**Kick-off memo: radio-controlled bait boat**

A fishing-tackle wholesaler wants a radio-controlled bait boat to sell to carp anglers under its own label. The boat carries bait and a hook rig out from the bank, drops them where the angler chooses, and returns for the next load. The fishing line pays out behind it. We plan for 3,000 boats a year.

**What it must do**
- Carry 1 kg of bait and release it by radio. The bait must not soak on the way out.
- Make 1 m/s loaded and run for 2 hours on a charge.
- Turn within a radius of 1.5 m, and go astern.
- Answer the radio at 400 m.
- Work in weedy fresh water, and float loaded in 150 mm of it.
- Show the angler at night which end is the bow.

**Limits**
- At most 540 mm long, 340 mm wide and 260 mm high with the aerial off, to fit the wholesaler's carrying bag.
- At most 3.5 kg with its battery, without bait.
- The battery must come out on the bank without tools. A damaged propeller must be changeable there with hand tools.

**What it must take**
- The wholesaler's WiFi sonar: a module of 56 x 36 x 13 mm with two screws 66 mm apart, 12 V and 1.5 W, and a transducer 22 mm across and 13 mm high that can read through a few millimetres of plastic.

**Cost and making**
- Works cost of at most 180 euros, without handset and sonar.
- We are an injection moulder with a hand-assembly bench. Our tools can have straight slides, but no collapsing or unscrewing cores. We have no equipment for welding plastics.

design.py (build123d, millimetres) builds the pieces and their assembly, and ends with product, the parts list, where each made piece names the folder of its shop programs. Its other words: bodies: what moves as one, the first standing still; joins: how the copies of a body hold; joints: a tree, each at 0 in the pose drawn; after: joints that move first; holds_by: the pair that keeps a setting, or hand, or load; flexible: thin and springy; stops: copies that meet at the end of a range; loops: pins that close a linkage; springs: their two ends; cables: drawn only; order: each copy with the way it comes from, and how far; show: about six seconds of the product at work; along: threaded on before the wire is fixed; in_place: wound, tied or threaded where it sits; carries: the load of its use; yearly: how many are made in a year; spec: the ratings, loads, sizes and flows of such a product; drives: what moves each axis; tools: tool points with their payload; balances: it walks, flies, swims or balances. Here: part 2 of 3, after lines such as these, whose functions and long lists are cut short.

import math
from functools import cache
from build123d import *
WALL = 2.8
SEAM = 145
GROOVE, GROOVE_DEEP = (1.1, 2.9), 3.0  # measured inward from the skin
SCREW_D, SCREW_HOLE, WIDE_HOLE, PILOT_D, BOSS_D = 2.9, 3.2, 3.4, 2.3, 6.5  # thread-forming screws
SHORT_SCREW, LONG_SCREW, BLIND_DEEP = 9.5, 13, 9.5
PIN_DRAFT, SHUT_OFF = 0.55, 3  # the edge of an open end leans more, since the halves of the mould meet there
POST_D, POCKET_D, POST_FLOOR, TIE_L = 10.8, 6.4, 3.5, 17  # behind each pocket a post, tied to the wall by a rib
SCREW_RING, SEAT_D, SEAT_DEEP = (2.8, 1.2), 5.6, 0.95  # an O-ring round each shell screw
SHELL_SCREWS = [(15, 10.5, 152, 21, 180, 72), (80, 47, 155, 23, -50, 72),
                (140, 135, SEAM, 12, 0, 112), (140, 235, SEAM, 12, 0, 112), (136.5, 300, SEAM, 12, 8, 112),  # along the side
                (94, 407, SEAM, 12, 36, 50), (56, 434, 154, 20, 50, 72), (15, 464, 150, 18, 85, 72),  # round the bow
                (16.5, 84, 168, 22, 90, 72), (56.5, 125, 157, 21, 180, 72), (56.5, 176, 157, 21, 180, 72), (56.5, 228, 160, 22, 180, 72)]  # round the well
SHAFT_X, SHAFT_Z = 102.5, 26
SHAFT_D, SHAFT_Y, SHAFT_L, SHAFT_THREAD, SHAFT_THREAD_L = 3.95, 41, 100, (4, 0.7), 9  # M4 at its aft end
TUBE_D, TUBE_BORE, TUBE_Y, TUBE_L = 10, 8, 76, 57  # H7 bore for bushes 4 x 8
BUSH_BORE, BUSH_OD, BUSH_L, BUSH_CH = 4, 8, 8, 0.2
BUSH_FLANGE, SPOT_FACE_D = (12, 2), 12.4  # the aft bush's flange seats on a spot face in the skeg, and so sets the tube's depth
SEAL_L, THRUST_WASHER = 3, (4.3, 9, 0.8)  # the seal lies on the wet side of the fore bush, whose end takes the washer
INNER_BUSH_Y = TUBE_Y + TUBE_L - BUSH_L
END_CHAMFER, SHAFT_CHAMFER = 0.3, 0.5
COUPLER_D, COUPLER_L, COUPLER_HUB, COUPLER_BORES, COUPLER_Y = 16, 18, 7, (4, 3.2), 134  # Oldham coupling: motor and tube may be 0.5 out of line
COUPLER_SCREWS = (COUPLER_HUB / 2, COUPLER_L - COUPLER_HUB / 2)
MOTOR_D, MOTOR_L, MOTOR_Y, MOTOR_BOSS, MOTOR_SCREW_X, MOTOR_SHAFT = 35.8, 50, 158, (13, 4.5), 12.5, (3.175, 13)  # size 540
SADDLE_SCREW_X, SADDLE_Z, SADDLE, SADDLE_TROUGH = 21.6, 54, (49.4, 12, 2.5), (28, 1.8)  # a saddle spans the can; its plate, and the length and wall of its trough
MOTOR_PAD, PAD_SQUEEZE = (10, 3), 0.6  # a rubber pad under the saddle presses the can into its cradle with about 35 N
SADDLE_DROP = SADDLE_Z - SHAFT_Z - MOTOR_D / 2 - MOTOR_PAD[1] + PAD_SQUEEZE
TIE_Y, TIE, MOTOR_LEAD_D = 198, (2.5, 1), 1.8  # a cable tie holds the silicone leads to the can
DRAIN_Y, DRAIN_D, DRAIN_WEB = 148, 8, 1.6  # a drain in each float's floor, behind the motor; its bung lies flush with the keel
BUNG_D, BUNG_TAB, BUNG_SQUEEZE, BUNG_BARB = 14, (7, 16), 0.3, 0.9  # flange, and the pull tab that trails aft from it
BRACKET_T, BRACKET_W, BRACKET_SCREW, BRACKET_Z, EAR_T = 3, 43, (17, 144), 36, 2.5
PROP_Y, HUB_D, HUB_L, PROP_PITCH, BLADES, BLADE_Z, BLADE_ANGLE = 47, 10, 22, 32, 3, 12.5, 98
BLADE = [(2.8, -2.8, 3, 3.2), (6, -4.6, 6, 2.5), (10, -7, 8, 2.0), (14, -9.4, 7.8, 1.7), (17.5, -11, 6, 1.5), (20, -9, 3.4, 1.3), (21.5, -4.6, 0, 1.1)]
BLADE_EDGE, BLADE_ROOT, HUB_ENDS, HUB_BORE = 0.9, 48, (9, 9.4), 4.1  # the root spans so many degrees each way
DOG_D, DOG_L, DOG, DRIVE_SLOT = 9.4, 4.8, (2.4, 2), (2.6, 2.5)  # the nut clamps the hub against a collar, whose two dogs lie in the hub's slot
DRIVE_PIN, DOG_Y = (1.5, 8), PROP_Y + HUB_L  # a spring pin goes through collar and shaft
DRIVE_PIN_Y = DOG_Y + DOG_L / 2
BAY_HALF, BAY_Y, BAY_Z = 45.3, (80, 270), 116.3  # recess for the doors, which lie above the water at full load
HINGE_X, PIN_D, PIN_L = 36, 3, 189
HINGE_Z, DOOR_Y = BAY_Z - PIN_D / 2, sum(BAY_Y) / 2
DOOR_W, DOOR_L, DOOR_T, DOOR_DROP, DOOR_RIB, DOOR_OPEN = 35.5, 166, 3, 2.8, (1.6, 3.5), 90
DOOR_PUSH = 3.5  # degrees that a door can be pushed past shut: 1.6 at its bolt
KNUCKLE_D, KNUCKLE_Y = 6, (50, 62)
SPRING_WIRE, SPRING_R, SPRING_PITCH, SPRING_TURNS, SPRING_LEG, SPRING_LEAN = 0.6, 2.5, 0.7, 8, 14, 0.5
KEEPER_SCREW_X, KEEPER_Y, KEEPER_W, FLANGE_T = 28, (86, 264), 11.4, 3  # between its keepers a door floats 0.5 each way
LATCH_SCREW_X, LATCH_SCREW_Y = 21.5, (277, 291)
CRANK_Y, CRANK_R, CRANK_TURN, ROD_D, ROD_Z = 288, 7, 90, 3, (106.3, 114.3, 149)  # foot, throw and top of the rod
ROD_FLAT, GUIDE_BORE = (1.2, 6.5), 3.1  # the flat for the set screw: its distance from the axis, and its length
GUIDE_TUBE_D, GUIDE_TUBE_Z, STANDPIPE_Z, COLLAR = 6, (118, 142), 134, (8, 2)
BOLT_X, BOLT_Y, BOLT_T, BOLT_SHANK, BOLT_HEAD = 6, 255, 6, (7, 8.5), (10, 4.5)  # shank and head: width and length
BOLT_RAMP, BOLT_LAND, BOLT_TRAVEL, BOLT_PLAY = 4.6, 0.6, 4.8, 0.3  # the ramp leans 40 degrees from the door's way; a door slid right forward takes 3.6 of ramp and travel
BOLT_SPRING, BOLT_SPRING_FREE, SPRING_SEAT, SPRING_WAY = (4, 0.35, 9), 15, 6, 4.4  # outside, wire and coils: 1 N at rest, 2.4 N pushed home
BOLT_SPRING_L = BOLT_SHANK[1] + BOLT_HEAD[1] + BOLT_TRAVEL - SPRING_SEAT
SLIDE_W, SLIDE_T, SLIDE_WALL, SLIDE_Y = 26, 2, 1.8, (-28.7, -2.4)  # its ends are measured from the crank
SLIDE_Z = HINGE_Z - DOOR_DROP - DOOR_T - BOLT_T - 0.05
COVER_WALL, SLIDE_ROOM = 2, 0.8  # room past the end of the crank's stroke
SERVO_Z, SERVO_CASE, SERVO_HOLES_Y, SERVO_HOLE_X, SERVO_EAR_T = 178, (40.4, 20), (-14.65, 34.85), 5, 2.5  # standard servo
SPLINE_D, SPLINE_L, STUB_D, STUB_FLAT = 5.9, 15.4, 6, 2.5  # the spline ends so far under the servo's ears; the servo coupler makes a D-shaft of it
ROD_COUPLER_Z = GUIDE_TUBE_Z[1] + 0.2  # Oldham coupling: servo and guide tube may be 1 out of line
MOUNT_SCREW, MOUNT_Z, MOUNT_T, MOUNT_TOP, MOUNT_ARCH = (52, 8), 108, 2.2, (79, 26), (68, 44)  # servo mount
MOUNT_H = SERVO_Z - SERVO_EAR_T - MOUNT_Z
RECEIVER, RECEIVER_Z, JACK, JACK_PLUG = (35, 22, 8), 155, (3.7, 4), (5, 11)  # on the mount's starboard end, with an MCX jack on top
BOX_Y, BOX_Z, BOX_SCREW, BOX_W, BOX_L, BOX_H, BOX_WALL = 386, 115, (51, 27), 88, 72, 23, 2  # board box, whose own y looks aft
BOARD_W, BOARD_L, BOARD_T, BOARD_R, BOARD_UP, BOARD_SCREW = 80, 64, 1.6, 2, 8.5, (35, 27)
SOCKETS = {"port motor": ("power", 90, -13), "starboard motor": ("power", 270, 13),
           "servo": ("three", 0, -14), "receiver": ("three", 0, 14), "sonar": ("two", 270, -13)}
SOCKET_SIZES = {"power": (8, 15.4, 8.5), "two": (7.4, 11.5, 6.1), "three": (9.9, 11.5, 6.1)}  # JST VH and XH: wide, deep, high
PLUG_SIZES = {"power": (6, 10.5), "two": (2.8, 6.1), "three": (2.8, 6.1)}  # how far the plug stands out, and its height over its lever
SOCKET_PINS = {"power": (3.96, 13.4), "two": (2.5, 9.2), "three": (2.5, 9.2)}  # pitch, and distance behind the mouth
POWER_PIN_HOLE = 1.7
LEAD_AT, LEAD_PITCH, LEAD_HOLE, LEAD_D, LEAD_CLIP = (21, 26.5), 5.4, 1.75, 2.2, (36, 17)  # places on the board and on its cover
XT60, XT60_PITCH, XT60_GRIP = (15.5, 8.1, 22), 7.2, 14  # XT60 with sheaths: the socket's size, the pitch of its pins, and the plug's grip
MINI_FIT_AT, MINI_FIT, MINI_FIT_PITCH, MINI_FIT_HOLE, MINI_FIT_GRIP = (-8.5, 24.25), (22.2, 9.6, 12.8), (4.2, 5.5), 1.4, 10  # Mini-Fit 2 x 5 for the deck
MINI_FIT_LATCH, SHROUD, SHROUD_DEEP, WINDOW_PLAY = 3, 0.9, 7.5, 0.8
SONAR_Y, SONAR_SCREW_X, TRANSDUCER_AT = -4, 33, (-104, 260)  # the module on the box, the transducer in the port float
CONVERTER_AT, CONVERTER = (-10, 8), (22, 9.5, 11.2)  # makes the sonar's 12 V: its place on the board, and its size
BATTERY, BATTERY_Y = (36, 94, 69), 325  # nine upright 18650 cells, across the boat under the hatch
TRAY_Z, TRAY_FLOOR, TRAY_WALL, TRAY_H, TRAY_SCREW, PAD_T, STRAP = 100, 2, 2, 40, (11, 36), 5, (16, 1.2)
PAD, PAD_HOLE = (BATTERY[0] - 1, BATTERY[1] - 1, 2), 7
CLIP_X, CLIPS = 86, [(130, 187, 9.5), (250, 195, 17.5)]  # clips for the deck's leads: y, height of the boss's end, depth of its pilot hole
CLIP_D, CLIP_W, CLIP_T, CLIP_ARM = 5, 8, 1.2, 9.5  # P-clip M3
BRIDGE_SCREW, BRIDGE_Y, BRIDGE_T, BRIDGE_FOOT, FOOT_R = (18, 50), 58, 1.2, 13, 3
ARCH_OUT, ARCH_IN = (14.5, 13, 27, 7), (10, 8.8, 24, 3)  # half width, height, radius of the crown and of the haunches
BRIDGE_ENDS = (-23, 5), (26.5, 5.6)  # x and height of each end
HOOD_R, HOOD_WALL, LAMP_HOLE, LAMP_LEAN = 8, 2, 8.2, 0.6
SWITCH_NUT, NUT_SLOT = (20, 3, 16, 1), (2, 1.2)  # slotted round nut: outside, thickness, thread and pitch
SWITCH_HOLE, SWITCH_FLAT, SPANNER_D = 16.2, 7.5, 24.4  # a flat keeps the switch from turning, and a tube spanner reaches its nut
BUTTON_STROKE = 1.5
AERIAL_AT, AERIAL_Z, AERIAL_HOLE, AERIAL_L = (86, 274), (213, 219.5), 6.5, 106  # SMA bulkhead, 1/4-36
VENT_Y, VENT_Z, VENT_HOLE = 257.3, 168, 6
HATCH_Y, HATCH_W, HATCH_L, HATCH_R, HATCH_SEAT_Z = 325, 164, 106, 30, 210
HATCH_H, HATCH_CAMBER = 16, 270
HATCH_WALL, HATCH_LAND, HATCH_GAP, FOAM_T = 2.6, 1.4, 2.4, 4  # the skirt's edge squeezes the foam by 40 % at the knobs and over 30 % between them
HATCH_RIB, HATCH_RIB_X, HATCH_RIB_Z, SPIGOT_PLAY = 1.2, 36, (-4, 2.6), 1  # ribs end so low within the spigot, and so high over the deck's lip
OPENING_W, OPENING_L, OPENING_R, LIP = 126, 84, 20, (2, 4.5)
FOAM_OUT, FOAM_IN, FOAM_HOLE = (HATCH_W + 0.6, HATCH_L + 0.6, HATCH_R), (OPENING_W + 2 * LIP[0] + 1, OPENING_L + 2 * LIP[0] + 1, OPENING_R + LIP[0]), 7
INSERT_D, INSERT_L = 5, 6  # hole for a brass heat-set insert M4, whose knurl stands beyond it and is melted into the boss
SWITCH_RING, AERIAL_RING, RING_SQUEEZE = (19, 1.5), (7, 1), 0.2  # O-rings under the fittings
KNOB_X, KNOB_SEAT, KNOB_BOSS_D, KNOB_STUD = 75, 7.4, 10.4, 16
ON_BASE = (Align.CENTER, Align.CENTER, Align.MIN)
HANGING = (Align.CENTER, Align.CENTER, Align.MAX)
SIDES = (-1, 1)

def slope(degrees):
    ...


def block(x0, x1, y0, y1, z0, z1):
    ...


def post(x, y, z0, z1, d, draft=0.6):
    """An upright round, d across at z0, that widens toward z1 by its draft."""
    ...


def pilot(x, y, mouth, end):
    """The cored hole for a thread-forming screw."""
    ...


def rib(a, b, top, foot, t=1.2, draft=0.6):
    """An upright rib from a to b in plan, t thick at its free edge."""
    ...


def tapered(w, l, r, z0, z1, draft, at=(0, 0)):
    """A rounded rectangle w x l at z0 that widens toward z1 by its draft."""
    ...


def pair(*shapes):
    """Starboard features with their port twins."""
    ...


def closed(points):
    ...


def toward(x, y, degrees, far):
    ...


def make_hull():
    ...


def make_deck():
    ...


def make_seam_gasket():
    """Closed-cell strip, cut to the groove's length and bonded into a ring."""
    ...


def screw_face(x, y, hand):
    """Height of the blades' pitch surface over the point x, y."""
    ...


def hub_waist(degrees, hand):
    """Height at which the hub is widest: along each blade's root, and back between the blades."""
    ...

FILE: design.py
def propeller(hand):
    """Three-blade propeller, right-handed for hand = 1; z runs forward from the aft face of its hub."""
    sections = []
    for x, trailing, leading, t in BLADE:
        ys = [hand * (trailing + (leading - trailing) * k / 8) for k in range(9)]
        halves = [(BLADE_EDGE + (t - BLADE_EDGE) * (1 - (k / 4 - 1) ** 2)) / 2 for k in range(9)]
        face, back = ([Vector(x, y, screw_face(x, y, hand) + s * h) for y, h in zip(ys, halves)] for s in SIDES)
        sections.append(Wire([Edge.make_spline(face, parameters=list(range(9))), Edge.make_line(face[-1], back[-1]),
                              Edge.make_spline(back[::-1], parameters=list(range(9))), Edge.make_line(back[0], face[0])]))
    angles = range(0, 360, 6)
    rings = [[Vector(d / 2, 0, height(a)).rotate(Axis.Z, a + 180 / BLADES) for a in angles]
             for d, height in ((HUB_ENDS[0], lambda a: 0), (HUB_D, lambda a: hub_waist(a + 180 / BLADES, hand)), (HUB_ENDS[1], lambda a: HUB_L))]
    with BuildPart() as screw:
        add(Solid.make_loft([closed(ring) for ring in rings], True))
        Cylinder(HUB_BORE / 2, HUB_L, align=ON_BASE, mode=Mode.SUBTRACT)
        with Locations((0, 0, HUB_L)):
            Box(2 * HUB_D, *DRIVE_SLOT, align=HANGING, mode=Mode.SUBTRACT)
        with PolarLocations(0, BLADES):
            add(Solid.make_loft(sections))
    return screw.part


def make_port_propeller():
    return propeller(-1)


def make_starboard_propeller():
    return propeller(1)


def make_propeller_shaft():
    """Ground shaft; z runs forward from its threaded end, M4."""
    with BuildPart() as shaft:
        with BuildSketch(Plane.XZ):
            r, c = BUSH_BORE / 2, SHAFT_CHAMFER
            Polygon((0, 0), (r - c, 0), (r, c), (r, SHAFT_THREAD_L + 2), (SHAFT_D / 2, SHAFT_THREAD_L + 2), (SHAFT_D / 2, SHAFT_L - c), (r - c, SHAFT_L), (0, SHAFT_L), align=None)
        revolve(axis=Axis.Z)
        with Locations(Location((0, 0, DRIVE_PIN_Y - SHAFT_Y), (0, 90, 0))):
            Cylinder(DRIVE_PIN[0] / 2, 2 * SHAFT_D, mode=Mode.SUBTRACT)
    return shaft.part


def sleeve(bore, outside, length, inner=0.0, outer=0.0):
    """A plain ring that stands on z = 0, with chamfers inside and outside."""
    with BuildPart() as ring:
        Cylinder(outside / 2, length, align=ON_BASE)
        Hole(bore / 2)
        for d, size in ((bore, inner), (outside, outer)):
            if size:
                chamfer([e for e in ring.edges().filter_by(GeomType.CIRCLE) if abs(e.radius - d / 2) < 1e-3], size)
    return ring.part


def dog_ring(z0, z1):
    return sleeve(HUB_BORE, DOG_D, z1 - z0).moved(Pos(0, 0, z0))


def make_drive_dog():
    """Collar that is pinned to the shaft; the propeller's hub seats on z = 0."""
    with BuildPart() as dog:
        add(dog_ring(-DOG[1], 0))
        Box(2 * DOG_D, DOG[0], 2 * DOG[1], mode=Mode.INTERSECT)
        add(dog_ring(0, DOG_L))
        with Locations(Location((0, 0, DRIVE_PIN_Y - DOG_Y), (0, 90, 0))):
            Cylinder(DRIVE_PIN[0] / 2, 2 * DOG_D, mode=Mode.SUBTRACT)
    return dog.part


def make_stern_tube():
    """Packed with waterproof grease between the aft bush and the seal."""
    return sleeve(TUBE_BORE, TUBE_D, TUBE_L, END_CHAMFER, END_CHAMFER)


def ear_hole(top):
    return post(BRACKET_SCREW[0], BRACKET_SCREW[1] - MOTOR_Y, BRACKET_Z - SHAFT_Z - 0.02, top, WIDE_HOLE, 0)


def make_motor_bracket():
    """Flange for a size 540 motor, whose face lies at y = 0; two ears reach aft to the float's bosses."""
    ear_z, ear_y, r = BRACKET_Z - SHAFT_Z, BRACKET_SCREW[1] - MOTOR_Y, 17.5
    with BuildPart() as bracket:
        with BuildSketch(Plane.XZ) as plate:
            Circle(r)
            Polygon((-r, 0), (r, 0), (BRACKET_W / 2, ear_z - 1), (BRACKET_W / 2, r + 1), (-BRACKET_W / 2, r + 1), (-BRACKET_W / 2, ear_z - 1), align=None)
            Circle(MOTOR_BOSS[0] / 2 + 0.05, mode=Mode.SUBTRACT)
            with GridLocations(2 * MOTOR_SCREW_X, 0, 2, 1):
                Circle(WIDE_HOLE / 2, mode=Mode.SUBTRACT)
        extrude(amount=BRACKET_T)
        root, tip, edge = -BRACKET_T, ear_y - 4.5, BRACKET_W / 2
        up, down = (root - ear_y) * slope(PIN_DRAFT), (ear_y - tip) * slope(PIN_DRAFT)
        ear = [(root, 11.5, edge - 0.1, ear_z - up, ear_z + EAR_T + up), (tip, 12.8, edge - 0.4, ear_z + down, ear_z + EAR_T - down)]
        gusset = [(root, edge - 1.9, edge - 0.3, ear_z + 1, r), (ear_y + 3.5, edge - 1.7, edge - 0.5, ear_z + 1.2, ear_z + EAR_T)]
        for ends in (ear, gusset):
            add(pair(Solid.make_loft([Wire.make_polygon([(x0, y, z0), (x1, y, z0), (x1, y, z1), (x0, y, z1)]) for y, x0, x1, z0, z1 in ends], True)))
        add(pair(ear_hole(ear_z + EAR_T + 1)), mode=Mode.SUBTRACT)
    return bracket.part


def saddle_hollow():
    (_, wide, thick), (long, wall) = SADDLE, SADDLE_TROUGH
    return tapered(long - 2 * wall, wide - 0.6 - 2 * wall, 0.5, wall - SADDLE_DROP, thick + 1, 1)


def make_motor_saddle():
    """Bridge over a motor's can; its ends lie on z = 0, and its trough reaches down to the pad."""
    long, wide, thick = SADDLE
    with BuildPart() as saddle:
        add(tapered(long, wide, 4, 0, thick, 1))
        add(tapered(SADDLE_TROUGH[0], wide - 0.6, 2, -SADDLE_DROP, 0, 1))
        add(saddle_hollow(), mode=Mode.SUBTRACT)
        with Locations(*[(s * SADDLE_SCREW_X, 0, thick) for s in SIDES]):
            Hole(WIDE_HOLE / 2)
    return saddle.part


# ---- Hopper

def make_hopper_door():
    """Hinged on the y axis; the same door serves both sides."""
    top, under, (rib_t, rib_h) = -DOOR_DROP, -DOOR_DROP - DOOR_T, DOOR_RIB
    reach, end, stop = DOOR_L / 2 - 11, DOOR_L / 2 - 1.1, PIN_D / 2 - (DOOR_W - 1) * slope(DOOR_PUSH) - 0.02
    with BuildPart() as door:
        add(tapered(DOOR_W - 0.2, DOOR_L - 0.2, 1, under, top, 2, (-DOOR_W / 2, 0)))
        for s in SIDES:
            add(rib((1 - DOOR_W, s * end), (-5, s * end), stop, top, 1.8, 1))  # meets the roof of the bay just past shut
            with BuildSketch(Plane.XZ.offset(-s * sum(KNUCKLE_Y) / 2)):
                Circle(KNUCKLE_D / 2)
                Polygon((-KNUCKLE_D / 2, 0), (-KNUCKLE_D / 2 - 0.2, top - 0.5), (-0.3, top - 0.5), (0, 0), align=None)
                Circle(PIN_D / 2 + 0.1, mode=Mode.SUBTRACT)
            extrude(amount=(KNUCKLE_Y[1] - KNUCKLE_Y[0]) / 2, both=True)
        add([rib((x, -reach), (x, reach), under - rib_h, under, rib_t, 1) for x in (-2, 3 - DOOR_W)])
        for k in range(4):  # cross bracing against twist
            y = reach * (k / 2 - 1)
            ends = (-2.2, 3.2 - DOOR_W)[::1 if k % 2 else -1]
            add(rib((ends[0], y + 3), (ends[1], y + reach / 2 - 3), under - rib_h + 0.3, under, rib_t - 0.2, 1))
    return door.part


def make_hinge_pin():
    with BuildPart() as pin:
        Cylinder(PIN_D / 2, PIN_L, align=ON_BASE)
        chamfer(pin.edges().filter_by(GeomType.CIRCLE), END_CHAMFER)
    return pin.part


SPRING_ANGLE = 360 * SPRING_TURNS + 90 - SPRING_LEAN


def make_door_spring():
    """Torsion spring about z, as it sits with the door shut: one leg stands against the well, the other presses down on the door and throws it open."""
    height = SPRING_PITCH * SPRING_ANGLE / 360
    coil = [Edge.make_helix(SPRING_PITCH, min(SPRING_PITCH / 2, height - k * SPRING_PITCH / 2), SPRING_R).moved(Location((0, 0, k * SPRING_PITCH / 2), (0, 0, 180 * k - 90)))
            for k in range(math.ceil(SPRING_ANGLE / 180))]
    first, last = coil[0] @ 0, coil[-1] @ 1
    path = Wire([Edge.make_line(first - Vector(SPRING_LEG, 0), first), *coil, Edge.make_line(last, last + Vector(SPRING_LEG, 0).rotate(Axis.Z, SPRING_ANGLE))])
    with BuildPart() as spring:
        with BuildSketch(Plane(path @ 0, z_dir=path % 0)):
            Circle(SPRING_WIRE / 2)
        sweep(path=path)
    return spring.part


def keeper_groove():
    with BuildPart() as groove:
        with BuildSketch(Plane.XZ):
            with Locations((0, -PIN_D / 2)):
                Circle(PIN_D / 2 + 0.04)
                Trapezoid(PIN_D + 0.08, 3, 93, align=(Align.CENTER, Align.MIN))
        extrude(amount=4 * KEEPER_W, both=True)
    return groove.part


def make_pin_keeper():
    """Holds one end of a hinge pin up against the roof of the bay, which lies at z = 0."""
    arm = HINGE_X - KEEPER_SCREW_X
    with BuildPart() as keeper:
        add(tapered(arm + 8.6, KEEPER_W - 0.2, 1.5, -FLANGE_T, 0, 1, (-arm / 2, 0)))
        add(tapered(7.6, KEEPER_W - 0.4, 1.2, -PIN_D - 2.2, -FLANGE_T, 1))
        add(keeper_groove(), mode=Mode.SUBTRACT)
        with Locations((-arm, 0, 0)):
            Hole(SCREW_HOLE / 2)
    return keeper.part


def ahead_of_mouth(shape, way):
    """What lies ahead of the open end of the slide (way = 1) or of its cover (-1), which leans forward away from z = 0."""
    return shape.split(Plane((0, SLIDE_Y[0], 0), z_dir=(0, 1, -way * slope(SHUT_OFF))))


def spring_way():
    return tapered(SPRING_WAY, BOLT_SPRING_L, 0.3, SPRING_WAY, -1, PIN_DRAFT, (0, SPRING_SEAT + BOLT_SPRING_L / 2))


def make_latch_bolt():
    """Its tip lies at y = 0. The door rests on its flat top, and pushes it back by the ramp underneath when it is shut."""
    (shank_w, shank_l), (head_w, head_l) = BOLT_SHANK, BOLT_HEAD
    with BuildPart() as bolt:
        add(tapered(shank_w, shank_l + 1, 0.3, BOLT_T, 0, -PIN_DRAFT, (0, (shank_l + 1) / 2)))
        add(tapered(head_w, head_l, 0.3, BOLT_T, 0, -PIN_DRAFT, (0, shank_l + head_l / 2)))
        with BuildSketch(Plane.YZ):
            Polygon((0, 0), (BOLT_RAMP, 0), (0, BOLT_T - BOLT_LAND), align=None)
        extrude(amount=shank_w, both=True, mode=Mode.SUBTRACT)
        add(spring_way(), mode=Mode.SUBTRACT)
    return bolt.part


def make_bolt_spring():
    outside, wire, _ = BOLT_SPRING
    return sleeve(outside - 2 * wire, outside, BOLT_SPRING_L)


def slide_pockets():
    """The rooms under the slide: for each bolt's shank and head, and for the crank's foot."""
    top, shoulder, long = BOLT_T + BOLT_PLAY - 0.05, BOLT_Y + BOLT_SHANK[1] - CRANK_Y, BOLT_HEAD[1] + BOLT_TRAVEL
    aft, fore = shoulder + long + SLIDE_WALL, SLIDE_Y[1] - SLIDE_WALL
    return [*pair(ahead_of_mouth(tapered(BOLT_SHANK[0] + BOLT_PLAY, long, 0.2, top, -1, PIN_DRAFT, (BOLT_X, SLIDE_Y[0])), 1),
                  tapered(BOLT_HEAD[0] + BOLT_PLAY, long, 0.2, top, -1, PIN_DRAFT, (BOLT_X, shoulder + long / 2))),
            tapered(SLIDE_W - 2 * SLIDE_WALL, fore - aft, 0.5, top, -1, PIN_DRAFT, (0, (aft + fore) / 2))]


def make_latch_slide():
    """Upturned tray over the two bolts and their springs; the crank's foot runs in its cross slot. The crank's axis is at x = y = 0."""
    top = BOLT_T + BOLT_PLAY - 0.05 + SLIDE_T
    with BuildPart() as slide:
        add(ahead_of_mouth(tapered(SLIDE_W, SLIDE_Y[1] - SLIDE_Y[0] + 1, 0.8, 0, top, -PIN_DRAFT, (0, sum(SLIDE_Y) / 2 - 0.5)), 1))
        add(slide_pockets(), mode=Mode.SUBTRACT)
        with BuildSketch(Plane((0, -CRANK_R, top))):
            SlotCenterToCenter(2 * CRANK_R + 1, ROD_D + 0.25)
        extrude(amount=-top, mode=Mode.SUBTRACT)
        add(pair(rib((SLIDE_W / 2 - 1.2, SLIDE_Y[0] + 1), (SLIDE_W / 2 - 1.2, SLIDE_Y[1] - 1), BAY_Z - SLIDE_Z - 0.2, top, 1.6, 1)))  # rails under the roof of the bay
    return slide.part


CHANNEL_FLOOR = SLIDE_Z - BAY_Z - 0.05


def latch_channel(grow, top):
    """The slide's channel, or with grow its outside."""
    aft, fore = SLIDE_Y[0] - 2, SLIDE_Y[1] + CRANK_R + SLIDE_ROOM + grow
    return ahead_of_mouth(tapered(SLIDE_W + 0.5 + 2 * grow, fore - aft, 0.2 + grow / 2, CHANNEL_FLOOR - grow, top, 0.7, (0, (aft + fore) / 2)), -1)


def make_latch_cover():
    """Channel in which slide and bolts run, open toward the doors; its flange lies against the roof of the bay, at z = 0."""
    with BuildPart() as cover:
        add(latch_channel(COVER_WALL, 0))
        add(tapered(2 * LATCH_SCREW_X + 9, LATCH_SCREW_Y[1] - LATCH_SCREW_Y[0] + 10, 3, -FLANGE_T, 0, 1, (0, sum(LATCH_SCREW_Y) / 2 - CRANK_Y)))
        add(latch_channel(0, 1), mode=Mode.SUBTRACT)
        with Locations(*[(s * LATCH_SCREW_X, y - CRANK_Y, 0) for s in SIDES for y in LATCH_SCREW_Y]):
            Hole(WIDE_HOLE / 2)
    return cover.part


def make_crank_rod():
    """Upright rod on the z axis with a cranked foot; z = 0 is the end of the foot. The flat at its top times it to the servo."""
    throw, top = ROD_Z[1] - ROD_Z[0], ROD_Z[2] - ROD_Z[0]
    with BuildPart() as rod:
        with BuildLine(Plane.YZ):
            FilletPolyline((0, top), (0, throw), (-CRANK_R, throw), (-CRANK_R, 0), radius=ROD_D)
        with BuildSketch(Plane.XY.offset(top)):
            Circle(ROD_D / 2)
        sweep()
        chamfer([edge for face in rod.faces().filter_by(GeomType.PLANE) for edge in face.edges()], SHAFT_CHAMFER)
        with Locations((0, ROD_FLAT[0], top)):
            Box(ROD_D, ROD_D, ROD_FLAT[1], align=(Align.CENTER, Align.MIN, Align.MAX), mode=Mode.SUBTRACT)
    return rod.part


def make_guide_tube():
    """Greased tube that leads the crank rod up above the water."""
    with BuildPart() as tube:
        add(sleeve(GUIDE_BORE, GUIDE_TUBE_D, GUIDE_TUBE_Z[1] - GUIDE_TUBE_Z[0], END_CHAMFER, END_CHAMFER))
        with Locations((0, 0, STANDPIPE_Z - GUIDE_TUBE_Z[0])):
            add(sleeve(GUIDE_TUBE_D - 1, *COLLAR))
    return tube.part


def mount_body(inset, foot):
    """The outside of the servo mount, or with inset the room under it."""
    return tapered(MOUNT_TOP[0] - 2 * inset, MOUNT_TOP[1] - 2 * inset, 3 - inset, MOUNT_H - inset, foot, 1)


def mount_arch():
    """The way through the mount's long walls, for the latch's bay and for the key to the rod's coupling."""
    wide, high = MOUNT_ARCH
    with BuildPart() as arch:
        with BuildSketch(Plane.XZ) as way:
            Trapezoid(wide, high + 1, 86, align=(Align.CENTER, Align.MIN))
            fillet(way.vertices().group_by(Axis.Y)[-1], 10)
        extrude(amount=MOUNT_TOP[1], both=True)
    return arch.part.solid().moved(Pos(0, 0, -1))


def servo_holes():
    """The servo lies across the boat, with its long end to port."""
    return [(-y, s * SERVO_HOLE_X) for s in SIDES for y in SERVO_HOLES_Y]


def make_servo_mount():
    """Holds the servo upside down over the crank rod, whose axis is z; its feet stand on z = 0."""
    with BuildPart() as mount:
        add(mount_body(0, 0))
        add(tapered(2 * MOUNT_SCREW[0] + 10, 2 * MOUNT_SCREW[1] + 9, 4, EAR_T, 0, 1))
        add([mount_body(MOUNT_T, -1), mount_arch()], mode=Mode.SUBTRACT)
        add([post(x, y, MOUNT_H - BLIND_DEEP, MOUNT_H - 1, BOSS_D - 0.5) for x, y in servo_holes()])
        add(tapered(SERVO_CASE[0] + 0.5, SERVO_CASE[1] + 0.5, 1, MOUNT_H - MOUNT_T - 0.5, MOUNT_H + 1, 1, (-sum(SERVO_HOLES_Y) / 2, 0)), mode=Mode.SUBTRACT)
        add([pilot(x, y, MOUNT_H + 1, MOUNT_H - BLIND_DEEP) for x, y in servo_holes()], mode=Mode.SUBTRACT)
        with Locations(*[(x, y, EAR_T) for x, y in corners(*MOUNT_SCREW)]):
            Hole(WIDE_HOLE / 2, 3)
    return mount.part


# ---- Board box and battery

def corners(x, y):
    return [(a * x, b * y) for a in SIDES for b in SIDES]


def socket_place(name):
    """Where the mouth of a socket lies on the board's top; the socket looks along its own -y."""
    _, turn, across = SOCKETS[name]
    return Rot(0, 0, turn) * Pos(across, -(BOARD_W if turn % 180 else BOARD_L) / 2, BOARD_T)


def box_foot():
    """Plan of the board box with its four ears."""
    with BuildSketch() as foot:
        RectangleRounded(BOX_W + 4, BOX_L + 4, 6)
        with GridLocations(0, 2 * BOX_SCREW[1], 1, 2):
            SlotCenterToCenter(2 * BOX_SCREW[0], 9)
        with Locations(*corners(*BOX_SCREW)):
            Circle(WIDE_HOLE / 2, mode=Mode.SUBTRACT)
    return foot.sketch


def make_board_tray():
    with BuildPart() as tray:
        extrude(box_foot(), BOX_WALL)
        add(tapered(BOX_W - 2 * BOX_WALL + 0.4, BOX_L - 2 * BOX_WALL + 0.4, 2.2, BOX_WALL + 3, BOX_WALL, 1))  # locates the cover
        add(tapered(BOX_W - 2 * BOX_WALL - 2.4, BOX_L - 2 * BOX_WALL - 2.4, 0.8, BOX_WALL, BOX_WALL + 4, 1), mode=Mode.SUBTRACT)
        add([post(x, y, BOARD_UP, BOX_WALL, BOSS_D - 0.5, 1) for x, y in corners(*BOARD_SCREW)])
        add([pilot(x, y, BOARD_UP + 1, -1) for x, y in corners(*BOARD_SCREW)], mode=Mode.SUBTRACT)
    return tray.part


def box_notches():
    """Openings in the cover for the hull's plugs, open toward its rim: the cover goes on after them."""
    return [Pos(0, 0, -BOARD_T) * socket_place(name) * Pos(0, -4, 0) * tapered(SOCKET_SIZES[kind][0] + 2, 8, 0.5, BOARD_UP + BOARD_T - BOX_WALL + PLUG_SIZES[kind][1] + 1, -1, 3)
            for name, (kind, _, _) in SOCKETS.items()]

def make_board_cover():
    """Its rim lies on z = 0."""
    with BuildPart() as cover:
        add(tapered(BOX_W, BOX_L, 4, BOX_H, 0, 1))
        fillet(cover.edges().group_by(Axis.Z)[-1], 2)
        extrude(box_foot(), BOX_WALL)
        add(tapered(BOX_W - 2 * BOX_WALL, BOX_L - 2 * BOX_WALL, 2, BOX_H - BOX_WALL, -1, 1), mode=Mode.SUBTRACT)
        add(box_notches(), mode=Mode.SUBTRACT)
        screws = [LEAD_CLIP, *[(s * SONAR_SCREW_X, SONAR_Y) for s in SIDES]]
        add([post(x, y, BOX_H - BLIND_DEEP - 1.5, BOX_H - 1, BOSS_D - 0.5, 1) for x, y in screws])
        add([pilot(x, y, BOX_H + 1, BOX_H - BLIND_DEEP) for x, y in screws], mode=Mode.SUBTRACT)
        with BuildSketch(Plane.XY.offset(BOX_H)):  # windows that pass the battery lead's XT60 and the deck's plug
            for (x, y), (wide, deep, _), latch in ((LEAD_AT, XT60, 0), (MINI_FIT_AT, MINI_FIT, MINI_FIT_LATCH + 1)):
                with Locations((x, y + latch / 2)):
                    RectangleRounded(wide + 2 * WINDOW_PLAY, deep + latch + 2 * WINDOW_PLAY, 1)
        extrude(amount=-BOX_WALL, mode=Mode.SUBTRACT)
    return cover.part


def make_control_board():
    with BuildPart() as board:
        with BuildSketch():
            RectangleRounded(BOARD_W, BOARD_L, BOARD_R)
            with Locations(*corners(*BOARD_SCREW)):
                Circle(SCREW_HOLE / 2, mode=Mode.SUBTRACT)
            pitch, back = SOCKET_PINS["power"]
            with Locations(*[socket_place(name) * Pos(s * pitch / 2, back, -BOARD_T) for name in SOCKETS if SOCKETS[name][0] == "power" for s in SIDES]):
                Circle(POWER_PIN_HOLE / 2, mode=Mode.SUBTRACT)
            for at, pitches, counts, hole in ((LEAD_AT, (LEAD_PITCH, 0), (2, 1), LEAD_HOLE), (MINI_FIT_AT, MINI_FIT_PITCH, (5, 2), MINI_FIT_HOLE)):
                with Locations(at), GridLocations(*pitches, *counts):
                    Circle(hole / 2, mode=Mode.SUBTRACT)
        extrude(amount=BOARD_T)
    return board.part


def tray_body(grow, z0, z1):
    return tapered(BATTERY[0] + 0.6 + 2 * grow, BATTERY[1] + 0.6 + 2 * grow, 1.5 + grow, z0, z1, 0.7)


def strap_ways():
    return pair(tapered(10, STRAP[0] + 2, 0.5, 0, TRAY_H + 1, SHUT_OFF, (BATTERY[0] / 2 + 4.8, 0)))


def make_battery_tray():
    with BuildPart() as tray:
        add(tray_body(TRAY_WALL, 0, TRAY_H))
        add([tray_body(0, TRAY_FLOOR, TRAY_H + 1), *strap_ways()], mode=Mode.SUBTRACT)
        with Locations(*corners(*TRAY_SCREW)):
            Cylinder(WIDE_HOLE / 2, 3 * TRAY_FLOOR, mode=Mode.SUBTRACT)
    return tray.part


def make_battery_pad():
    with BuildPart() as pad:
        with BuildSketch():
            RectangleRounded(*PAD)
            with Locations(*corners(*TRAY_SCREW)):
                Circle(PAD_HOLE / 2, mode=Mode.SUBTRACT)
        extrude(amount=PAD_T)
    return pad.part


# ---- On the deck

def camber(inset):
    return Solid.make_cylinder(HATCH_CAMBER - inset, 2 * HATCH_L, Plane((0, -HATCH_L, HATCH_H - HATCH_CAMBER), x_dir=(0, 0, -1), z_dir=(0, 1, 0)))


def spigot(inset):
    """The outside of the hatch's spigot, which enters the deck's opening; with inset, its inside."""
    off = SPIGOT_PLAY + inset
    return tapered(OPENING_W - 2 * off, OPENING_L - 2 * off, OPENING_R - off, HATCH_RIB_Z[0], HATCH_H, -PIN_DRAFT if inset else PIN_DRAFT)


def hatch_ribs(edge):
    """Ribs that fan out from each knob, and two that cross them."""
    fan = [(0, 0), *[(x, s * y) for x, y in ((0, HATCH_L / 2 - 3), (OPENING_W / 2 - 1, HATCH_L / 2 - 6)) for s in SIDES]]
    return pair(*[rib((KNOB_X, 0), end, edge, HATCH_H, HATCH_RIB, PIN_DRAFT) for end in fan], rib((HATCH_RIB_X, -HATCH_L), (HATCH_RIB_X, HATCH_L), edge, HATCH_H, HATCH_RIB, PIN_DRAFT))


def make_hatch():
    """Cambered lid; the edge of its skirt, at z = 0, presses into the foam. Spigot and ribs carry the knobs' force out to its long sides."""
    low, high = HATCH_RIB_Z
    with BuildPart() as cells:
        add(spigot(HATCH_RIB))
        add(hatch_ribs(low - 1), mode=Mode.SUBTRACT)
    with BuildPart() as room:
        add(tapered(HATCH_W - 2 * HATCH_LAND, HATCH_L - 2 * HATCH_LAND, HATCH_R - HATCH_LAND, 0, HATCH_H, -5))
        add(hatch_ribs(high), mode=Mode.SUBTRACT)
        add(spigot(0), mode=Mode.SUBTRACT)
        add(pair(post(KNOB_X, 0, -1, KNOB_SEAT, KNOB_BOSS_D - 0.8, 2)), mode=Mode.SUBTRACT)
        add(cells.part)
        add(camber(HATCH_WALL), mode=Mode.INTERSECT)
    with BuildPart() as hatch:
        add(tapered(HATCH_W, HATCH_L, HATCH_R, 0, HATCH_H + 1, -2))
        add(spigot(0))
        add(camber(0), mode=Mode.INTERSECT)
        fillet(hatch.faces().sort_by(Axis.Z)[-1].edges(), 1.5)
        add(pair(post(KNOB_X, 0, KNOB_SEAT, 1, KNOB_BOSS_D, 2)))
        add(room.part, mode=Mode.SUBTRACT)
        add(pair(post(KNOB_X, 0, -HATCH_GAP, 0, FOAM_HOLE - 0.4, 2)))  # these seat on the deck and set the foam's squeeze
        with GridLocations(2 * KNOB_X, 0, 2, 1):
            Cylinder(2.25, 3 * HATCH_H, mode=Mode.SUBTRACT)
    return hatch.part


def make_hatch_gasket():
    with BuildPart() as gasket:
        with BuildSketch():
            RectangleRounded(*FOAM_OUT)
            RectangleRounded(*FOAM_IN, mode=Mode.SUBTRACT)
            with GridLocations(2 * KNOB_X, 0, 2, 1):
                Circle(FOAM_HOLE / 2, mode=Mode.SUBTRACT)
        extrude(amount=FOAM_T)
    return gasket.part


def arch_face(half, high, crown, haunch):
    with BuildSketch() as arch:
        with Locations((0, high - crown)):
            Circle(crown)
        Rectangle(2 * half, 2 * crown, mode=Mode.INTERSECT)
        fillet(arch.vertices().group_by(Axis.Y)[-1], haunch)
    return arch.sketch


def bridge_face():
    """The upright part of the bridge in x and z, from where its bends end."""
    with BuildSketch() as face:
        add(arch_face(*ARCH_OUT))
        for x, high in BRIDGE_ENDS:
            with Locations((x / 2, high / 2)):
                Rectangle(abs(x), high)
        add(arch_face(*ARCH_IN), mode=Mode.SUBTRACT)
        with Locations((0, 2 * BRIDGE_T)):
            Rectangle(80, 40, align=(Align.CENTER, Align.MAX), mode=Mode.SUBTRACT)
        fillet([v for v in face.vertices() if any(abs(v.Y - high) < 1e-3 and v.X * x > 0 for x, high in BRIDGE_ENDS)], 2.4)
    return face.sketch


def make_bridge():
    """Arch that ties the two stern lobes together; its feet lie on z = 0 and point aft from y = 0."""
    with BuildPart() as bridge:
        extrude(Plane.XZ * bridge_face(), BRIDGE_T, dir=(0, 1, 0))
        for x, _ in BRIDGE_ENDS:
            x0, x1 = sorted((x, math.copysign(ARCH_IN[0], x)))
            with BuildSketch(Plane.YZ.offset(x0)):
                with Locations((-BRIDGE_T, 2 * BRIDGE_T)):
                    Circle(2 * BRIDGE_T)
                    Circle(BRIDGE_T, mode=Mode.SUBTRACT)
                    Rectangle(9, 9, align=(Align.MIN, Align.MAX), mode=Mode.INTERSECT)
            extrude(amount=x1 - x0)
            with BuildSketch() as foot:
                Polygon((x0, -BRIDGE_FOOT), (x1, -BRIDGE_FOOT), (x1, -BRIDGE_T), (x0, -BRIDGE_T), align=None)
                fillet(foot.vertices().group_by(Axis.Y)[0], FOOT_R)
                with Locations((math.copysign(BRIDGE_SCREW[0], x), BRIDGE_SCREW[1] - BRIDGE_Y)):
                    Circle(WIDE_HOLE / 2, mode=Mode.SUBTRACT)
            extrude(amount=BRIDGE_T)
    return bridge.part


# ---- Bought pieces

def turned(*profile):
    """A round piece about z from the corners (r, z) of its half section."""
    with BuildPart() as piece:
        with BuildSketch(Plane.XZ):
            Polygon(*profile, align=None)
        revolve(axis=Axis.Z)
    return piece.part


def hexagon(flats, z, high, bore):
    with BuildPart() as nut:
        with BuildSketch(Plane.XY.offset(z)):
            RegularPolygon(flats / 2, 6, major_radius=False)
            Circle(bore / 2, mode=Mode.SUBTRACT)
        extrude(amount=high)
    return nut.part


def pan_screw(d, length, head, tip):
    with BuildPart() as screw:
        add(turned((0, -length), (tip[0], -length), (d / 2, tip[1] - length), (d / 2, 0), (head / 2, 0), (head / 2, 1.3), (head / 2 - 1, 2.4), (0, 2.4)))
        with Locations((0, 0, 2.4)):
            Box(3, 0.7, 1.4, align=HANGING, mode=Mode.SUBTRACT)
            Box(0.7, 3, 1.4, align=HANGING, mode=Mode.SUBTRACT)
    return screw.part


def make_short_screw():
    return pan_screw(SCREW_D, SHORT_SCREW, 5.5, (0.3, 2.3))


def make_long_screw():
    return pan_screw(SCREW_D, LONG_SCREW, 5.5, (0.3, 2.3))


def make_motor_screw():
    return pan_screw(3, 6, 5.6, (1.15, 0.35))


def set_screw(length):
    with BuildPart() as screw:
        add(turned((0, -length), (1.15, -length), (1.5, 0.35 - length), (1.5, 0), (0, 0)))
        with BuildSketch():
            RegularPolygon(0.75, 6, major_radius=False)
        extrude(amount=-1.5, mode=Mode.SUBTRACT)
    return screw.part


def make_coupler_screw():
    return set_screw(6)


def make_rod_screw():
    return set_screw(4)


def oldham(bores):
    """Oldham coupling with the first bore at z = 0. Hubs and disc are drawn as one"""
    (a, b), r, c, hub, long = (d / 2 for d in bores), COUPLER_D / 2, END_CHAMFER, COUPLER_HUB, COUPLER_L
    with BuildPart() as coupler:
        add(turned((a, c), (a + c, 0), (r - c, 0), (r, c), (r, hub), (r - 0.2, hub), (r - 0.2, long - hub), (r, long - hub), (r, long - c),
                   (r - c, long), (b + c, long), (b, long - c), (b, long / 2), (a, long / 2)))
        with Locations(*[Location((0, 0, z), (90, 0, 0)) for z in COUPLER_SCREWS]):
            Cylinder(1.5, COUPLER_D, align=ON_BASE, mode=Mode.SUBTRACT)  # M3
    return coupler.part


def make_coupler():
    return oldham(COUPLER_BORES)


def make_rod_coupler():
    return oldham((ROD_D + 0.02, STUB_D + 0.02))


def make_drive_pin():
    """Coiled spring pin ISO 8748, as it sits in its hole."""
    return sleeve(0.5, *DRIVE_PIN, outer=0.15)


def make_cable_tie():
    """Drawn tight round a motor's can, whose axis is y, and the two leads on top of it."""
    wide, thick = TIE
    with BuildPart() as tie:
        with BuildSketch(Plane.XZ):
            for r, mode in ((MOTOR_D / 2 + thick, Mode.ADD), (MOTOR_D / 2, Mode.SUBTRACT)):
                x, z = toward(0, 0, 60, r - 0.05)
                Circle(r, mode=mode)
                Polygon((-x, z), (x, z), (MOTOR_LEAD_D + 0.3, r + MOTOR_LEAD_D + 0.1), (-MOTOR_LEAD_D - 0.3, r + MOTOR_LEAD_D + 0.1), align=None, mode=mode)
        extrude(amount=wide / 2, both=True)
        with Locations(Rot(0, 40, 0) * Pos(0, 0, MOTOR_D / 2 + thick / 2)):
            Box(5, 4.7, 3.6, align=ON_BASE)
    return tie.part


def make_motor_pad():
    """Self-adhesive rubber foot; it sticks on z = 0."""
    d, high = MOTOR_PAD
    return turned((0, -high), (0.42 * d, -high), (d / 2, 0), (0, 0))


def make_drain_bung():
    """Its flange seats on z = 0, and its barb springs out over the float's floor. The lake presses it onto its seat."""
    r, thick, (tab_w, tab_l) = DRAIN_D / 2, WALL - DRAIN_WEB - 0.1, BUNG_TAB
    with BuildPart() as bung:
        with BuildSketch():
            Circle(BUNG_D / 2)
            RectangleRounded(tab_w, tab_l, 2, align=(Align.CENTER, Align.MAX))
        extrude(amount=-thick)
        add(turned((0, 0), (r + BUNG_SQUEEZE, 0), (r + BUNG_SQUEEZE, DRAIN_WEB), (r + BUNG_BARB, DRAIN_WEB), (r + BUNG_BARB, DRAIN_WEB + 0.6), (r - 0.6, DRAIN_WEB + 3), (0, DRAIN_WEB + 3)))
    return bung.part


def make_propeller_nut():
    with BuildPart() as nut:
        add(hexagon(7, 0, 3.2, 4))
        add(turned((2, 0), (3.5, 0), (4.1, 0.45), (4.1, 2.75), (3.5, 3.2), (2, 3.2)), mode=Mode.INTERSECT)
        add(turned((2, 3.2), (3.3, 3.2), (3.3, 4.3), (2.8, 5), (2, 5)))
    return nut.part


def make_brass_insert():
    return turned((2, -INSERT_L), (INSERT_D / 2, -INSERT_L), (INSERT_D / 2, 0), (2, 0))


def o_ring(bore, cord):
    with BuildPart() as ring:
        Torus((bore + cord) / 2, cord / 2)
    return ring.part


def make_screw_seal():
    return o_ring(*SCREW_RING)


def make_switch_seal():
    return o_ring(*SWITCH_RING)


def make_aerial_seal():
    return o_ring(*AERIAL_RING)


def ring_groove(bore, cord):
    """Corners of the groove for an O-ring in the underside of a flange."""
    r, half, deep = (bore + cord) / 2, 0.65 * cord, (1 - RING_SQUEEZE) * cord
    return [(r - half, 0), (r - half, deep), (r + half, deep), (r + half, 0)]


def make_shaft_bush():
    with BuildPart() as bush:
        Cylinder(BUSH_OD / 2, BUSH_L, align=(Align.CENTER, Align.CENTER, Align.MIN))
        Cylinder(BUSH_BORE / 2, 3 * BUSH_L, mode=Mode.SUBTRACT)
        chamfer(bush.edges().filter_by(GeomType.CIRCLE), BUSH_CH)
    return bush.part


def make_aft_bush():
    """Plastic bush that runs in water; the back of its flange lies on z = 0."""
    (flange_d, flange_t), bore, r, c = BUSH_FLANGE, BUSH_BORE / 2, BUSH_OD / 2, BUSH_CH
    end = BUSH_L - flange_t
    return turned((bore, c - flange_t), (bore + c, -flange_t), (flange_d / 2, -flange_t), (flange_d / 2, 0), (r, 0), (r, end - c), (r - c, end), (bore, end))


def make_shaft_seal():
    return turned((TUBE_BORE / 2, 0), (TUBE_BORE / 2, SEAL_L), (2.3, SEAL_L), (1.85, 0.6), (2.4, 0.4), (2.9, 2.2), (3.3, 2.2), (3.3, 0))


def make_thrust_washer():
    return sleeve(*THRUST_WASHER)


def make_motor():
    """Can of a size 540 motor; its face lies on z = 0 and its shaft points to +z."""
    with BuildPart() as motor:
        Cylinder(MOTOR_D / 2, MOTOR_L - 7, align=HANGING)
        fillet(motor.faces().sort_by(Axis.Z)[-1].edges(), 0.9)
        with Locations((0, 0, 7 - MOTOR_L)):
            Cylinder(MOTOR_D / 2 - 0.5, 7, align=HANGING)  # end cap with brushes and suppressors
            Cylinder(MOTOR_BOSS[0] / 2, 10, align=HANGING)
        Cylinder(MOTOR_BOSS[0] / 2, MOTOR_BOSS[1], align=ON_BASE)
        Cylinder(MOTOR_SHAFT[0] / 2 + 0.02, 2 * MOTOR_BOSS[1] + 2, mode=Mode.SUBTRACT)
        for s in SIDES:
            with Locations((s * 11.8, 0, -MOTOR_L)):
                Box(0.4, 3.6, 6, align=HANGING)  # terminals
            with Locations((s * MOTOR_SCREW_X, 0, 0)):
                Cylinder(1.5, 8, mode=Mode.SUBTRACT)
            with Locations((0, s * MOTOR_D / 2, -12)):
                Box(12.5, 4, 12, mode=Mode.SUBTRACT)  # vents
    return motor.part


def make_motor_shaft():
    r = MOTOR_SHAFT[0] / 2
    return turned((0, -5.4), (r, -5.4), (r, MOTOR_SHAFT[1] - 0.2), (r - 0.2, MOTOR_SHAFT[1]), (0, MOTOR_SHAFT[1]))


def make_servo():
    """Standard servo, as mounted upside down: the output points to -z, and the ears' back lies on z = 0."""
    middle = sum(SERVO_HOLES_Y) / 2
    with BuildPart() as servo:
        with BuildSketch(Plane((0, middle, -10))):
            RectangleRounded(SERVO_CASE[1], SERVO_CASE[0], 1)
        extrude(amount=36.7)
        with BuildSketch():
            with Locations((0, middle)):
                RectangleRounded(SERVO_CASE[1], 54.5, 1.6)
            with Locations(*[(s * SERVO_HOLE_X, y) for s in SIDES for y in SERVO_HOLES_Y]):
                Circle(2.2, mode=Mode.SUBTRACT)
        extrude(amount=-SERVO_EAR_T)
        add([post(0, 0, -10, -11.6, 13, 0), post(0, 8, -10, -11.6, 10, 0)])
        add(post(0, 0, -9.6, -12, 6.3, 0), mode=Mode.SUBTRACT)
    return servo.part


def make_servo_output():
    return turned((0, -SPLINE_L), (SPLINE_D / 2, -SPLINE_L), (SPLINE_D / 2, -9.6), (0, -9.6))


def make_servo_coupler():
    """Takes the 25-tooth spline down to z = 0, and ends in a D-shaft. The screw that holds it to the servo is left out"""
    r, c, shoulder = STUB_D / 2, END_CHAMFER, ROD_COUPLER_Z + COUPLER_L + 0.2 - SERVO_Z + SPLINE_L
    end = shoulder - COUPLER_HUB
    with BuildPart() as coupler:
        add(turned((0, end), (r - c, end), (r, end + c), (r, shoulder), (5, shoulder), (5, 3.4), (SPLINE_D / 2, 3.4), (SPLINE_D / 2, 0), (0, 0)))
        add(block(-r, r, STUB_FLAT, STUB_D, end, shoulder), mode=Mode.SUBTRACT)
    return coupler.part


def make_battery():
    with BuildPart() as pack:
        Box(*BATTERY, align=ON_BASE)
        fillet(pack.edges().filter_by(Axis.Z), 9)
    return pack.part


def make_battery_strap():
    """Goes round tray and pack, and over the XT60 on top of it."""
    half, high = BATTERY[0] / 2, TRAY_FLOOR + PAD_T + BATTERY[2]
    with BuildPart() as strap:
        with BuildSketch(Plane.XZ) as band:
            side = [(half, 0), (half, high), (XT60[0] / 2, high + XT60[1])]
            Polygon(*side, *[(-x, z) for x, z in side[::-1]], align=None)
            inside = band.sketch
            offset(amount=STRAP[1])
            add(inside, mode=Mode.SUBTRACT)
        extrude(amount=STRAP[0] / 2, both=True)
    return strap.part


def socket_with_plug(kind):
    (wide, deep, high), (out, over_lever) = SOCKET_SIZES[kind], PLUG_SIZES[kind]
    with BuildPart() as socket:
        add(block(-wide / 2, wide / 2, 0, deep, 0, high))
        add(block(0.4 - wide / 2, wide / 2 - 0.4, -out, 0, 0.8, high - 0.8))
        add(block(-1.2, 1.2, 1 - out, 4, high - 0.8, over_lever))  # key or lever
    return socket.part


def make_power_socket():
    return socket_with_plug("power")


def make_two_way_socket():
    return socket_with_plug("two")


def make_three_way_socket():
    return socket_with_plug("three")


def keyed(wide, deep, z0, z1):
    """A connector's body, with two corners cut off so that it mates one way only."""
    with BuildPart() as body:
        add(block(-wide / 2, wide / 2, -deep / 2, deep / 2, z0, z1))
        chamfer(body.edges().filter_by(Axis.Z).group_by(Axis.X)[-1], 0.3 * deep)
    return body.part


def shroud_room(wide, deep, high):
    return keyed(wide - 2 * SHROUD, deep - 2 * SHROUD, high - SHROUD_DEEP, high)


def make_battery_socket():
    with BuildPart() as socket:
        add(keyed(*XT60[:2], 0, XT60[2]))
        add(shroud_room(*XT60), mode=Mode.SUBTRACT)
    return socket.part


def make_battery_plug():
    wide, deep, high = XT60
    with BuildPart() as plug:
        add([shroud_room(wide + 0.04, deep + 0.04, high), keyed(wide, deep, high, high + XT60_GRIP)])
    return plug.part


def make_deck_socket():
    """Its ten keyed cells are drawn as one"""
    _, deep, high = MINI_FIT
    with BuildPart() as socket:
        Box(*MINI_FIT, align=ON_BASE)
        add(shroud_room(*MINI_FIT), mode=Mode.SUBTRACT)
        with BuildSketch(Plane.YZ):  # ramp for the latch
            Polygon((deep / 2, high - 4), (deep / 2 + 1.4, high - 4), (deep / 2, high - 1), align=None)
        extrude(amount=1.7, both=True)
    return socket.part


def make_deck_plug():
    wide, deep, high = MINI_FIT
    face, back, top = deep / 2, deep / 2 + MINI_FIT_LATCH, high + MINI_FIT_GRIP
    with BuildPart() as plug:
        add([shroud_room(*MINI_FIT), block(-wide / 2, wide / 2, -face, face, high, top)])
        add([block(-2, 2, back - 1.2, back, high - 5.5, top), block(-2, 2, face, back, high + 3, high + 4), block(-2, 2, face + 0.7, back, high - 5.5, high - 4.05)])  # latch
    return plug.part


def make_cable_clip():
    """P-clip, drawn closed: its legs lie on z = 0 with the screw on the z axis, and the leads run along y."""
    r = CLIP_D / 2 + CLIP_T
    with BuildPart() as clip:
        with BuildSketch(Plane.XZ):
            Polygon((-CLIP_ARM, 0), (CLIP_W / 2, 0), (CLIP_W / 2, 2 * CLIP_T), (-CLIP_ARM, 2 * CLIP_T), align=None)
            with Locations((-CLIP_ARM, r)):
                Circle(r)
                Circle(CLIP_D / 2, mode=Mode.SUBTRACT)
        extrude(amount=CLIP_W / 2, both=True)
        fillet(clip.edges().filter_by(Axis.Z).group_by(Axis.X)[-1], 3)
        Hole(WIDE_HOLE / 2)
    return clip.part


def make_receiver():
    """Its aerial jack opens toward -x."""
    with BuildPart() as case:
        Box(*RECEIVER, align=ON_BASE)
        fillet(case.edges().filter_by(Axis.Z), 2)
        with Locations(Location((-RECEIVER[0] / 2, 0, RECEIVER[2] / 2), (0, -90, 0))):
            Cylinder(JACK[0] / 2, JACK[1], align=HANGING, mode=Mode.SUBTRACT)
    return case.part


def make_receiver_plug():
    """MCX plug at the end of the aerial's lead; it seats on z = 0."""
    (nose, deep), (grip, high) = JACK, JACK_PLUG
    return turned((0, -deep), (nose / 2, -deep), (nose / 2, 0), (grip / 2, 0), (grip / 2, high / 2), (1.2, high), (0, high))


def make_sonar_module():
    with BuildPart() as case:
        Box(56, 36, 13, align=ON_BASE)
        fillet(case.edges().filter_by(Axis.Z), 3)
        with BuildSketch():
            SlotCenterToCenter(2 * SONAR_SCREW_X, 9)
            with GridLocations(2 * SONAR_SCREW_X, 0, 2, 1):
                Circle(WIDE_HOLE / 2, mode=Mode.SUBTRACT)
        extrude(amount=EAR_T)
    return case.part


def make_transducer():
    return turned((0, 0), (11, 0), (11, 11), (9, 13), (0, 13))


def make_sonar_converter():
    with BuildPart() as case:
        Box(*CONVERTER, align=ON_BASE)
    return case.part


def make_lamp_holder():
    """Rubber body with its bezel on z = 0. It is pushed in from outside, seals in its hole, and its barb springs out behind the wall."""
    r, back = LAMP_HOLE / 2, -WALL - 0.05
    return turned((0, -14), (r - 0.6, -14), (r - 0.6, back - 3), (r + 0.7, back - 0.5), (r + 0.7, back), (r + 0.25, back), (r + 0.25, 0),
                  (7, 0), (7, 1.2), (6.2, 2), (4.2, 2), (4.2, 0.8), (0, 0.8))


def make_lamp_lens():
    with BuildPart() as lens:
        with Locations((0, 0, 0.8)):
            Cylinder(4.2, 5.4, align=ON_BASE)
        fillet(lens.edges().group_by(Axis.Z)[-1], 4)
    return lens.part


def make_gauge_lamp():
    with BuildPart() as led:
        add(turned((0, 0), (1.9, 0), (1.9, 1), (1.5, 1), (1.5, 5.16), (0, 5.16)))
        fillet(led.edges().group_by(Axis.Z)[-1], 1.4)
        Box(3, 0.5, 4, align=HANGING)
    return led.part


def make_main_switch():
    """Head on z = 0, barrel M16 x 1 with a flat."""
    with BuildPart() as switch:
        add(turned((0, -24), (7, -24), (7, -16), (8, -16), (8, 0), *ring_groove(*SWITCH_RING), (12, 0), (12, 2.2), (11, 3.4), (9, 3.4), (9, 2 - BUTTON_STROKE), (0, 2 - BUTTON_STROKE)))
        add(block(-8, 8, SWITCH_FLAT, 9, -16, 0), mode=Mode.SUBTRACT)
        with Locations((-3.5, 0, -24), (3.5, 0, -24)):
            Box(0.8, 4.8, 6, align=HANGING)
    return switch.part


def make_switch_button():
    return turned((0, 2), (8.95, 2), (8.95, 3.5), (8.3, 3.9), (0, 3.9))


def make_switch_nut():
    """Seats on z = 0."""
    outside, thick, d, pitch = SWITCH_NUT
    r, rim, c = d / 2, outside / 2, 0.2 * pitch
    with BuildPart() as nut:
        add(turned((r + c, 0), (rim, 0), (rim, thick - END_CHAMFER), (rim - END_CHAMFER, thick), (r + c, thick), (r, thick - c), (r, c)))
        with Locations((0, 0, thick)), PolarLocations((r + rim) / 2, 4):
            Box(outside - d, *NUT_SLOT, align=HANGING, mode=Mode.SUBTRACT)
    return nut.part


def make_aerial_socket():
    """SMA bulkhead socket, 1/4-36; its flange lies on z = 0."""
    return turned((0, -16), (1.6, -16), (1.6, -11), (3.175, -11), (3.175, 0), *ring_groove(*AERIAL_RING), (5.1, 0), (5.1, 1.2), (4.4, 1.6), (3.175, 1.6), (3.175, 7), (0, 7))


def make_aerial_socket_nut():
    return hexagon(8, AERIAL_Z[0] - AERIAL_Z[1] - 2, 2, 6.35)


def make_aerial_plug():
    return turned((3.175, 2), (4, 2), (4, 6.4), (3.6, 6.4), (3.6, 8), (0, 8), (0, 7), (3.175, 7))


def make_aerial():
    with BuildPart() as whip:
        add(turned((0, 8), (3.6, 8), (3.6, 6.4), (4.1, 6.4), (4.1, 26), (3.8, 26.3), (3.8, 27), (4.1, 27.3), (4.1, 36), (3.3, AERIAL_L), (0, AERIAL_L)))
        fillet(whip.edges().group_by(Axis.Z)[-1], 3)
        with Locations((0, 4, 31)):
            Box(3, 3, 8, mode=Mode.SUBTRACT)  # the knuckle's slot
    return whip.part


def make_knob():
    """Seats on z = 0; stud M4."""
    with BuildPart() as knob:
        add(turned((0, -KNOB_STUD), (1.6, -KNOB_STUD), (2, 0.4 - KNOB_STUD), (2, 0), (5.2, 0), (5.2, 6), (5.9, 7), (5.9, 12.4), (0, 12.4)))
        fillet(knob.edges().group_by(Axis.Z)[-1], 2)
        with Locations((0, 0, 6.6)):
            with PolarLocations(6.1, 16):
                Cylinder(0.5, 6, align=ON_BASE, mode=Mode.SUBTRACT)
    return knob.part


def make_vent_plug():
    """Its barb springs out behind the wall."""
    r = VENT_HOLE / 2
    return turned((0, -7.5), (r - 0.4, -7.5), (r + 0.7, -5.4), (r + 0.7, -5), (r + 0.25, -5), (r + 0.25, 0), (4.6, 0), (4.6, 1.2), (3.2, 2.4), (0, 2.8))


# ---- Where the pieces stand

def from_below(x, y, z):
    return Location((x, y, z), (180, 0, 0))


def forward(x, y, z):
    """Own z points to the bow."""
    return Location((x, y, z), (-90, 0, 0))


def aft(x, y, z):
    return Location((x, y, z), (90, 0, 0))


def lamp_places(*lamps):
    """Each lamp looks out from its end of the boat, and a little up."""
    return [Location((s * x, y, z), (math.copysign(90 - LAMP_LEAN, DOOR_Y - y), 0, 0)) for x, y, z in lamps for s in SIDES]


def on_side(s, x, y, z):
    """Starboard as drawn; port turned half round."""
    return Location((s * x, y, z), (0, 0, 90 - 90 * s))


SHAFTS = [s * SHAFT_X for s in SIDES]
HUBS = [forward(x, PROP_Y, SHAFT_Z) * Rot(0, 0, turn) for x, turn in zip(SHAFTS, (180 - BLADE_ANGLE, BLADE_ANGLE))]
BOX_AT = Location((0, BOX_Y, BOX_Z), (0, 0, 180))
BOARD_AT, SONAR_AT = BOX_AT * Pos(0, 0, BOARD_UP), BOX_AT * Pos(0, SONAR_Y, BOX_WALL + BOX_H)
PACK_TOP = TRAY_Z + TRAY_FLOOR + PAD_T + BATTERY[2]
BATTERY_SOCKET_AT = Plane((-(XT60[2] + XT60_GRIP) / 2, BATTERY_Y, PACK_TOP + XT60[1] / 2), x_dir=(0, -1, 0), z_dir=(1, 0, 0)).location  # XT60: minus at the bevelled side, aft
DECK_SOCKET_AT, LEAD_CLIP_AT = BOARD_AT * Pos(*MINI_FIT_AT, BOARD_T), BOX_AT * Location((*LEAD_CLIP, BOX_WALL + BOX_H), (0, 0, -90))
SERVO_AT, TRAY_AT = Location((0, CRANK_Y, SERVO_Z), (0, 0, 90)), Location((0, BATTERY_Y, TRAY_Z), (0, 0, 90))
RECEIVER_AT = Location((MOUNT_TOP[0] / 2 + (MOUNT_Z + MOUNT_H - RECEIVER_Z) * slope(1), CRANK_Y, RECEIVER_Z), (0, 89, 0))
JACK_AT = RECEIVER_AT * Location((-RECEIVER[0] / 2, 0, RECEIVER[2] / 2), (0, -90, 0))
CLIPS_AT = [on_side(s, CLIP_X, y, z) * Rot(180, 0, 0) for s in SIDES for y, z, _ in CLIPS] + [LEAD_CLIP_AT]
HATCH_Z = HATCH_SEAT_Z + HATCH_GAP
BOLT_SPRING_Z = SLIDE_Z + SPRING_WAY / 2
SPRING_HALF = SPRING_PITCH * SPRING_ANGLE / 720


def in_groove(ring):
    return Pos(0, 0, (1 - RING_SQUEEZE) * ring[1] / 2)


def sockets(kind):
    return [BOARD_AT * socket_place(name) for name in SOCKETS if SOCKETS[name][0] == kind]


def copies(maker, places):
    piece = maker()
    return [place * piece for place in places]


if __name__ == "__main__":
    assembly = Compound(children=[
        Location() * make_hull(),  # Hull-1
        Location() * make_deck(),  # Deck-1
        Pos(0, 0, SEAM - GROOVE_DEEP) * make_seam_gasket(),  # Seam gasket-1
        *copies(make_screw_seal, [Pos(s * x, y, top - SEAT_DEEP / 2) for s in SIDES for x, y, top, *_ in SHELL_SCREWS]),  # Screw seal
        *copies(make_long_screw, [from_below(s * x, y, top - POST_FLOOR) for s in SIDES for x, y, top, *_ in SHELL_SCREWS]),  # Shell screw
        *copies(make_stern_tube, [forward(x, TUBE_Y, SHAFT_Z) for x in SHAFTS]),  # Stern tube
        *copies(make_aft_bush, [forward(x, TUBE_Y, SHAFT_Z) for x in SHAFTS]),  # Aft bush
        *copies(make_shaft_bush, [forward(x, INNER_BUSH_Y, SHAFT_Z) for x in SHAFTS]),  # Shaft bush
        *copies(make_shaft_seal, [forward(x, INNER_BUSH_Y - SEAL_L, SHAFT_Z) for x in SHAFTS]),  # Shaft seal
        *copies(make_thrust_washer, [forward(x, TUBE_Y + TUBE_L + 0.1, SHAFT_Z) for x in SHAFTS]),  # Thrust washer
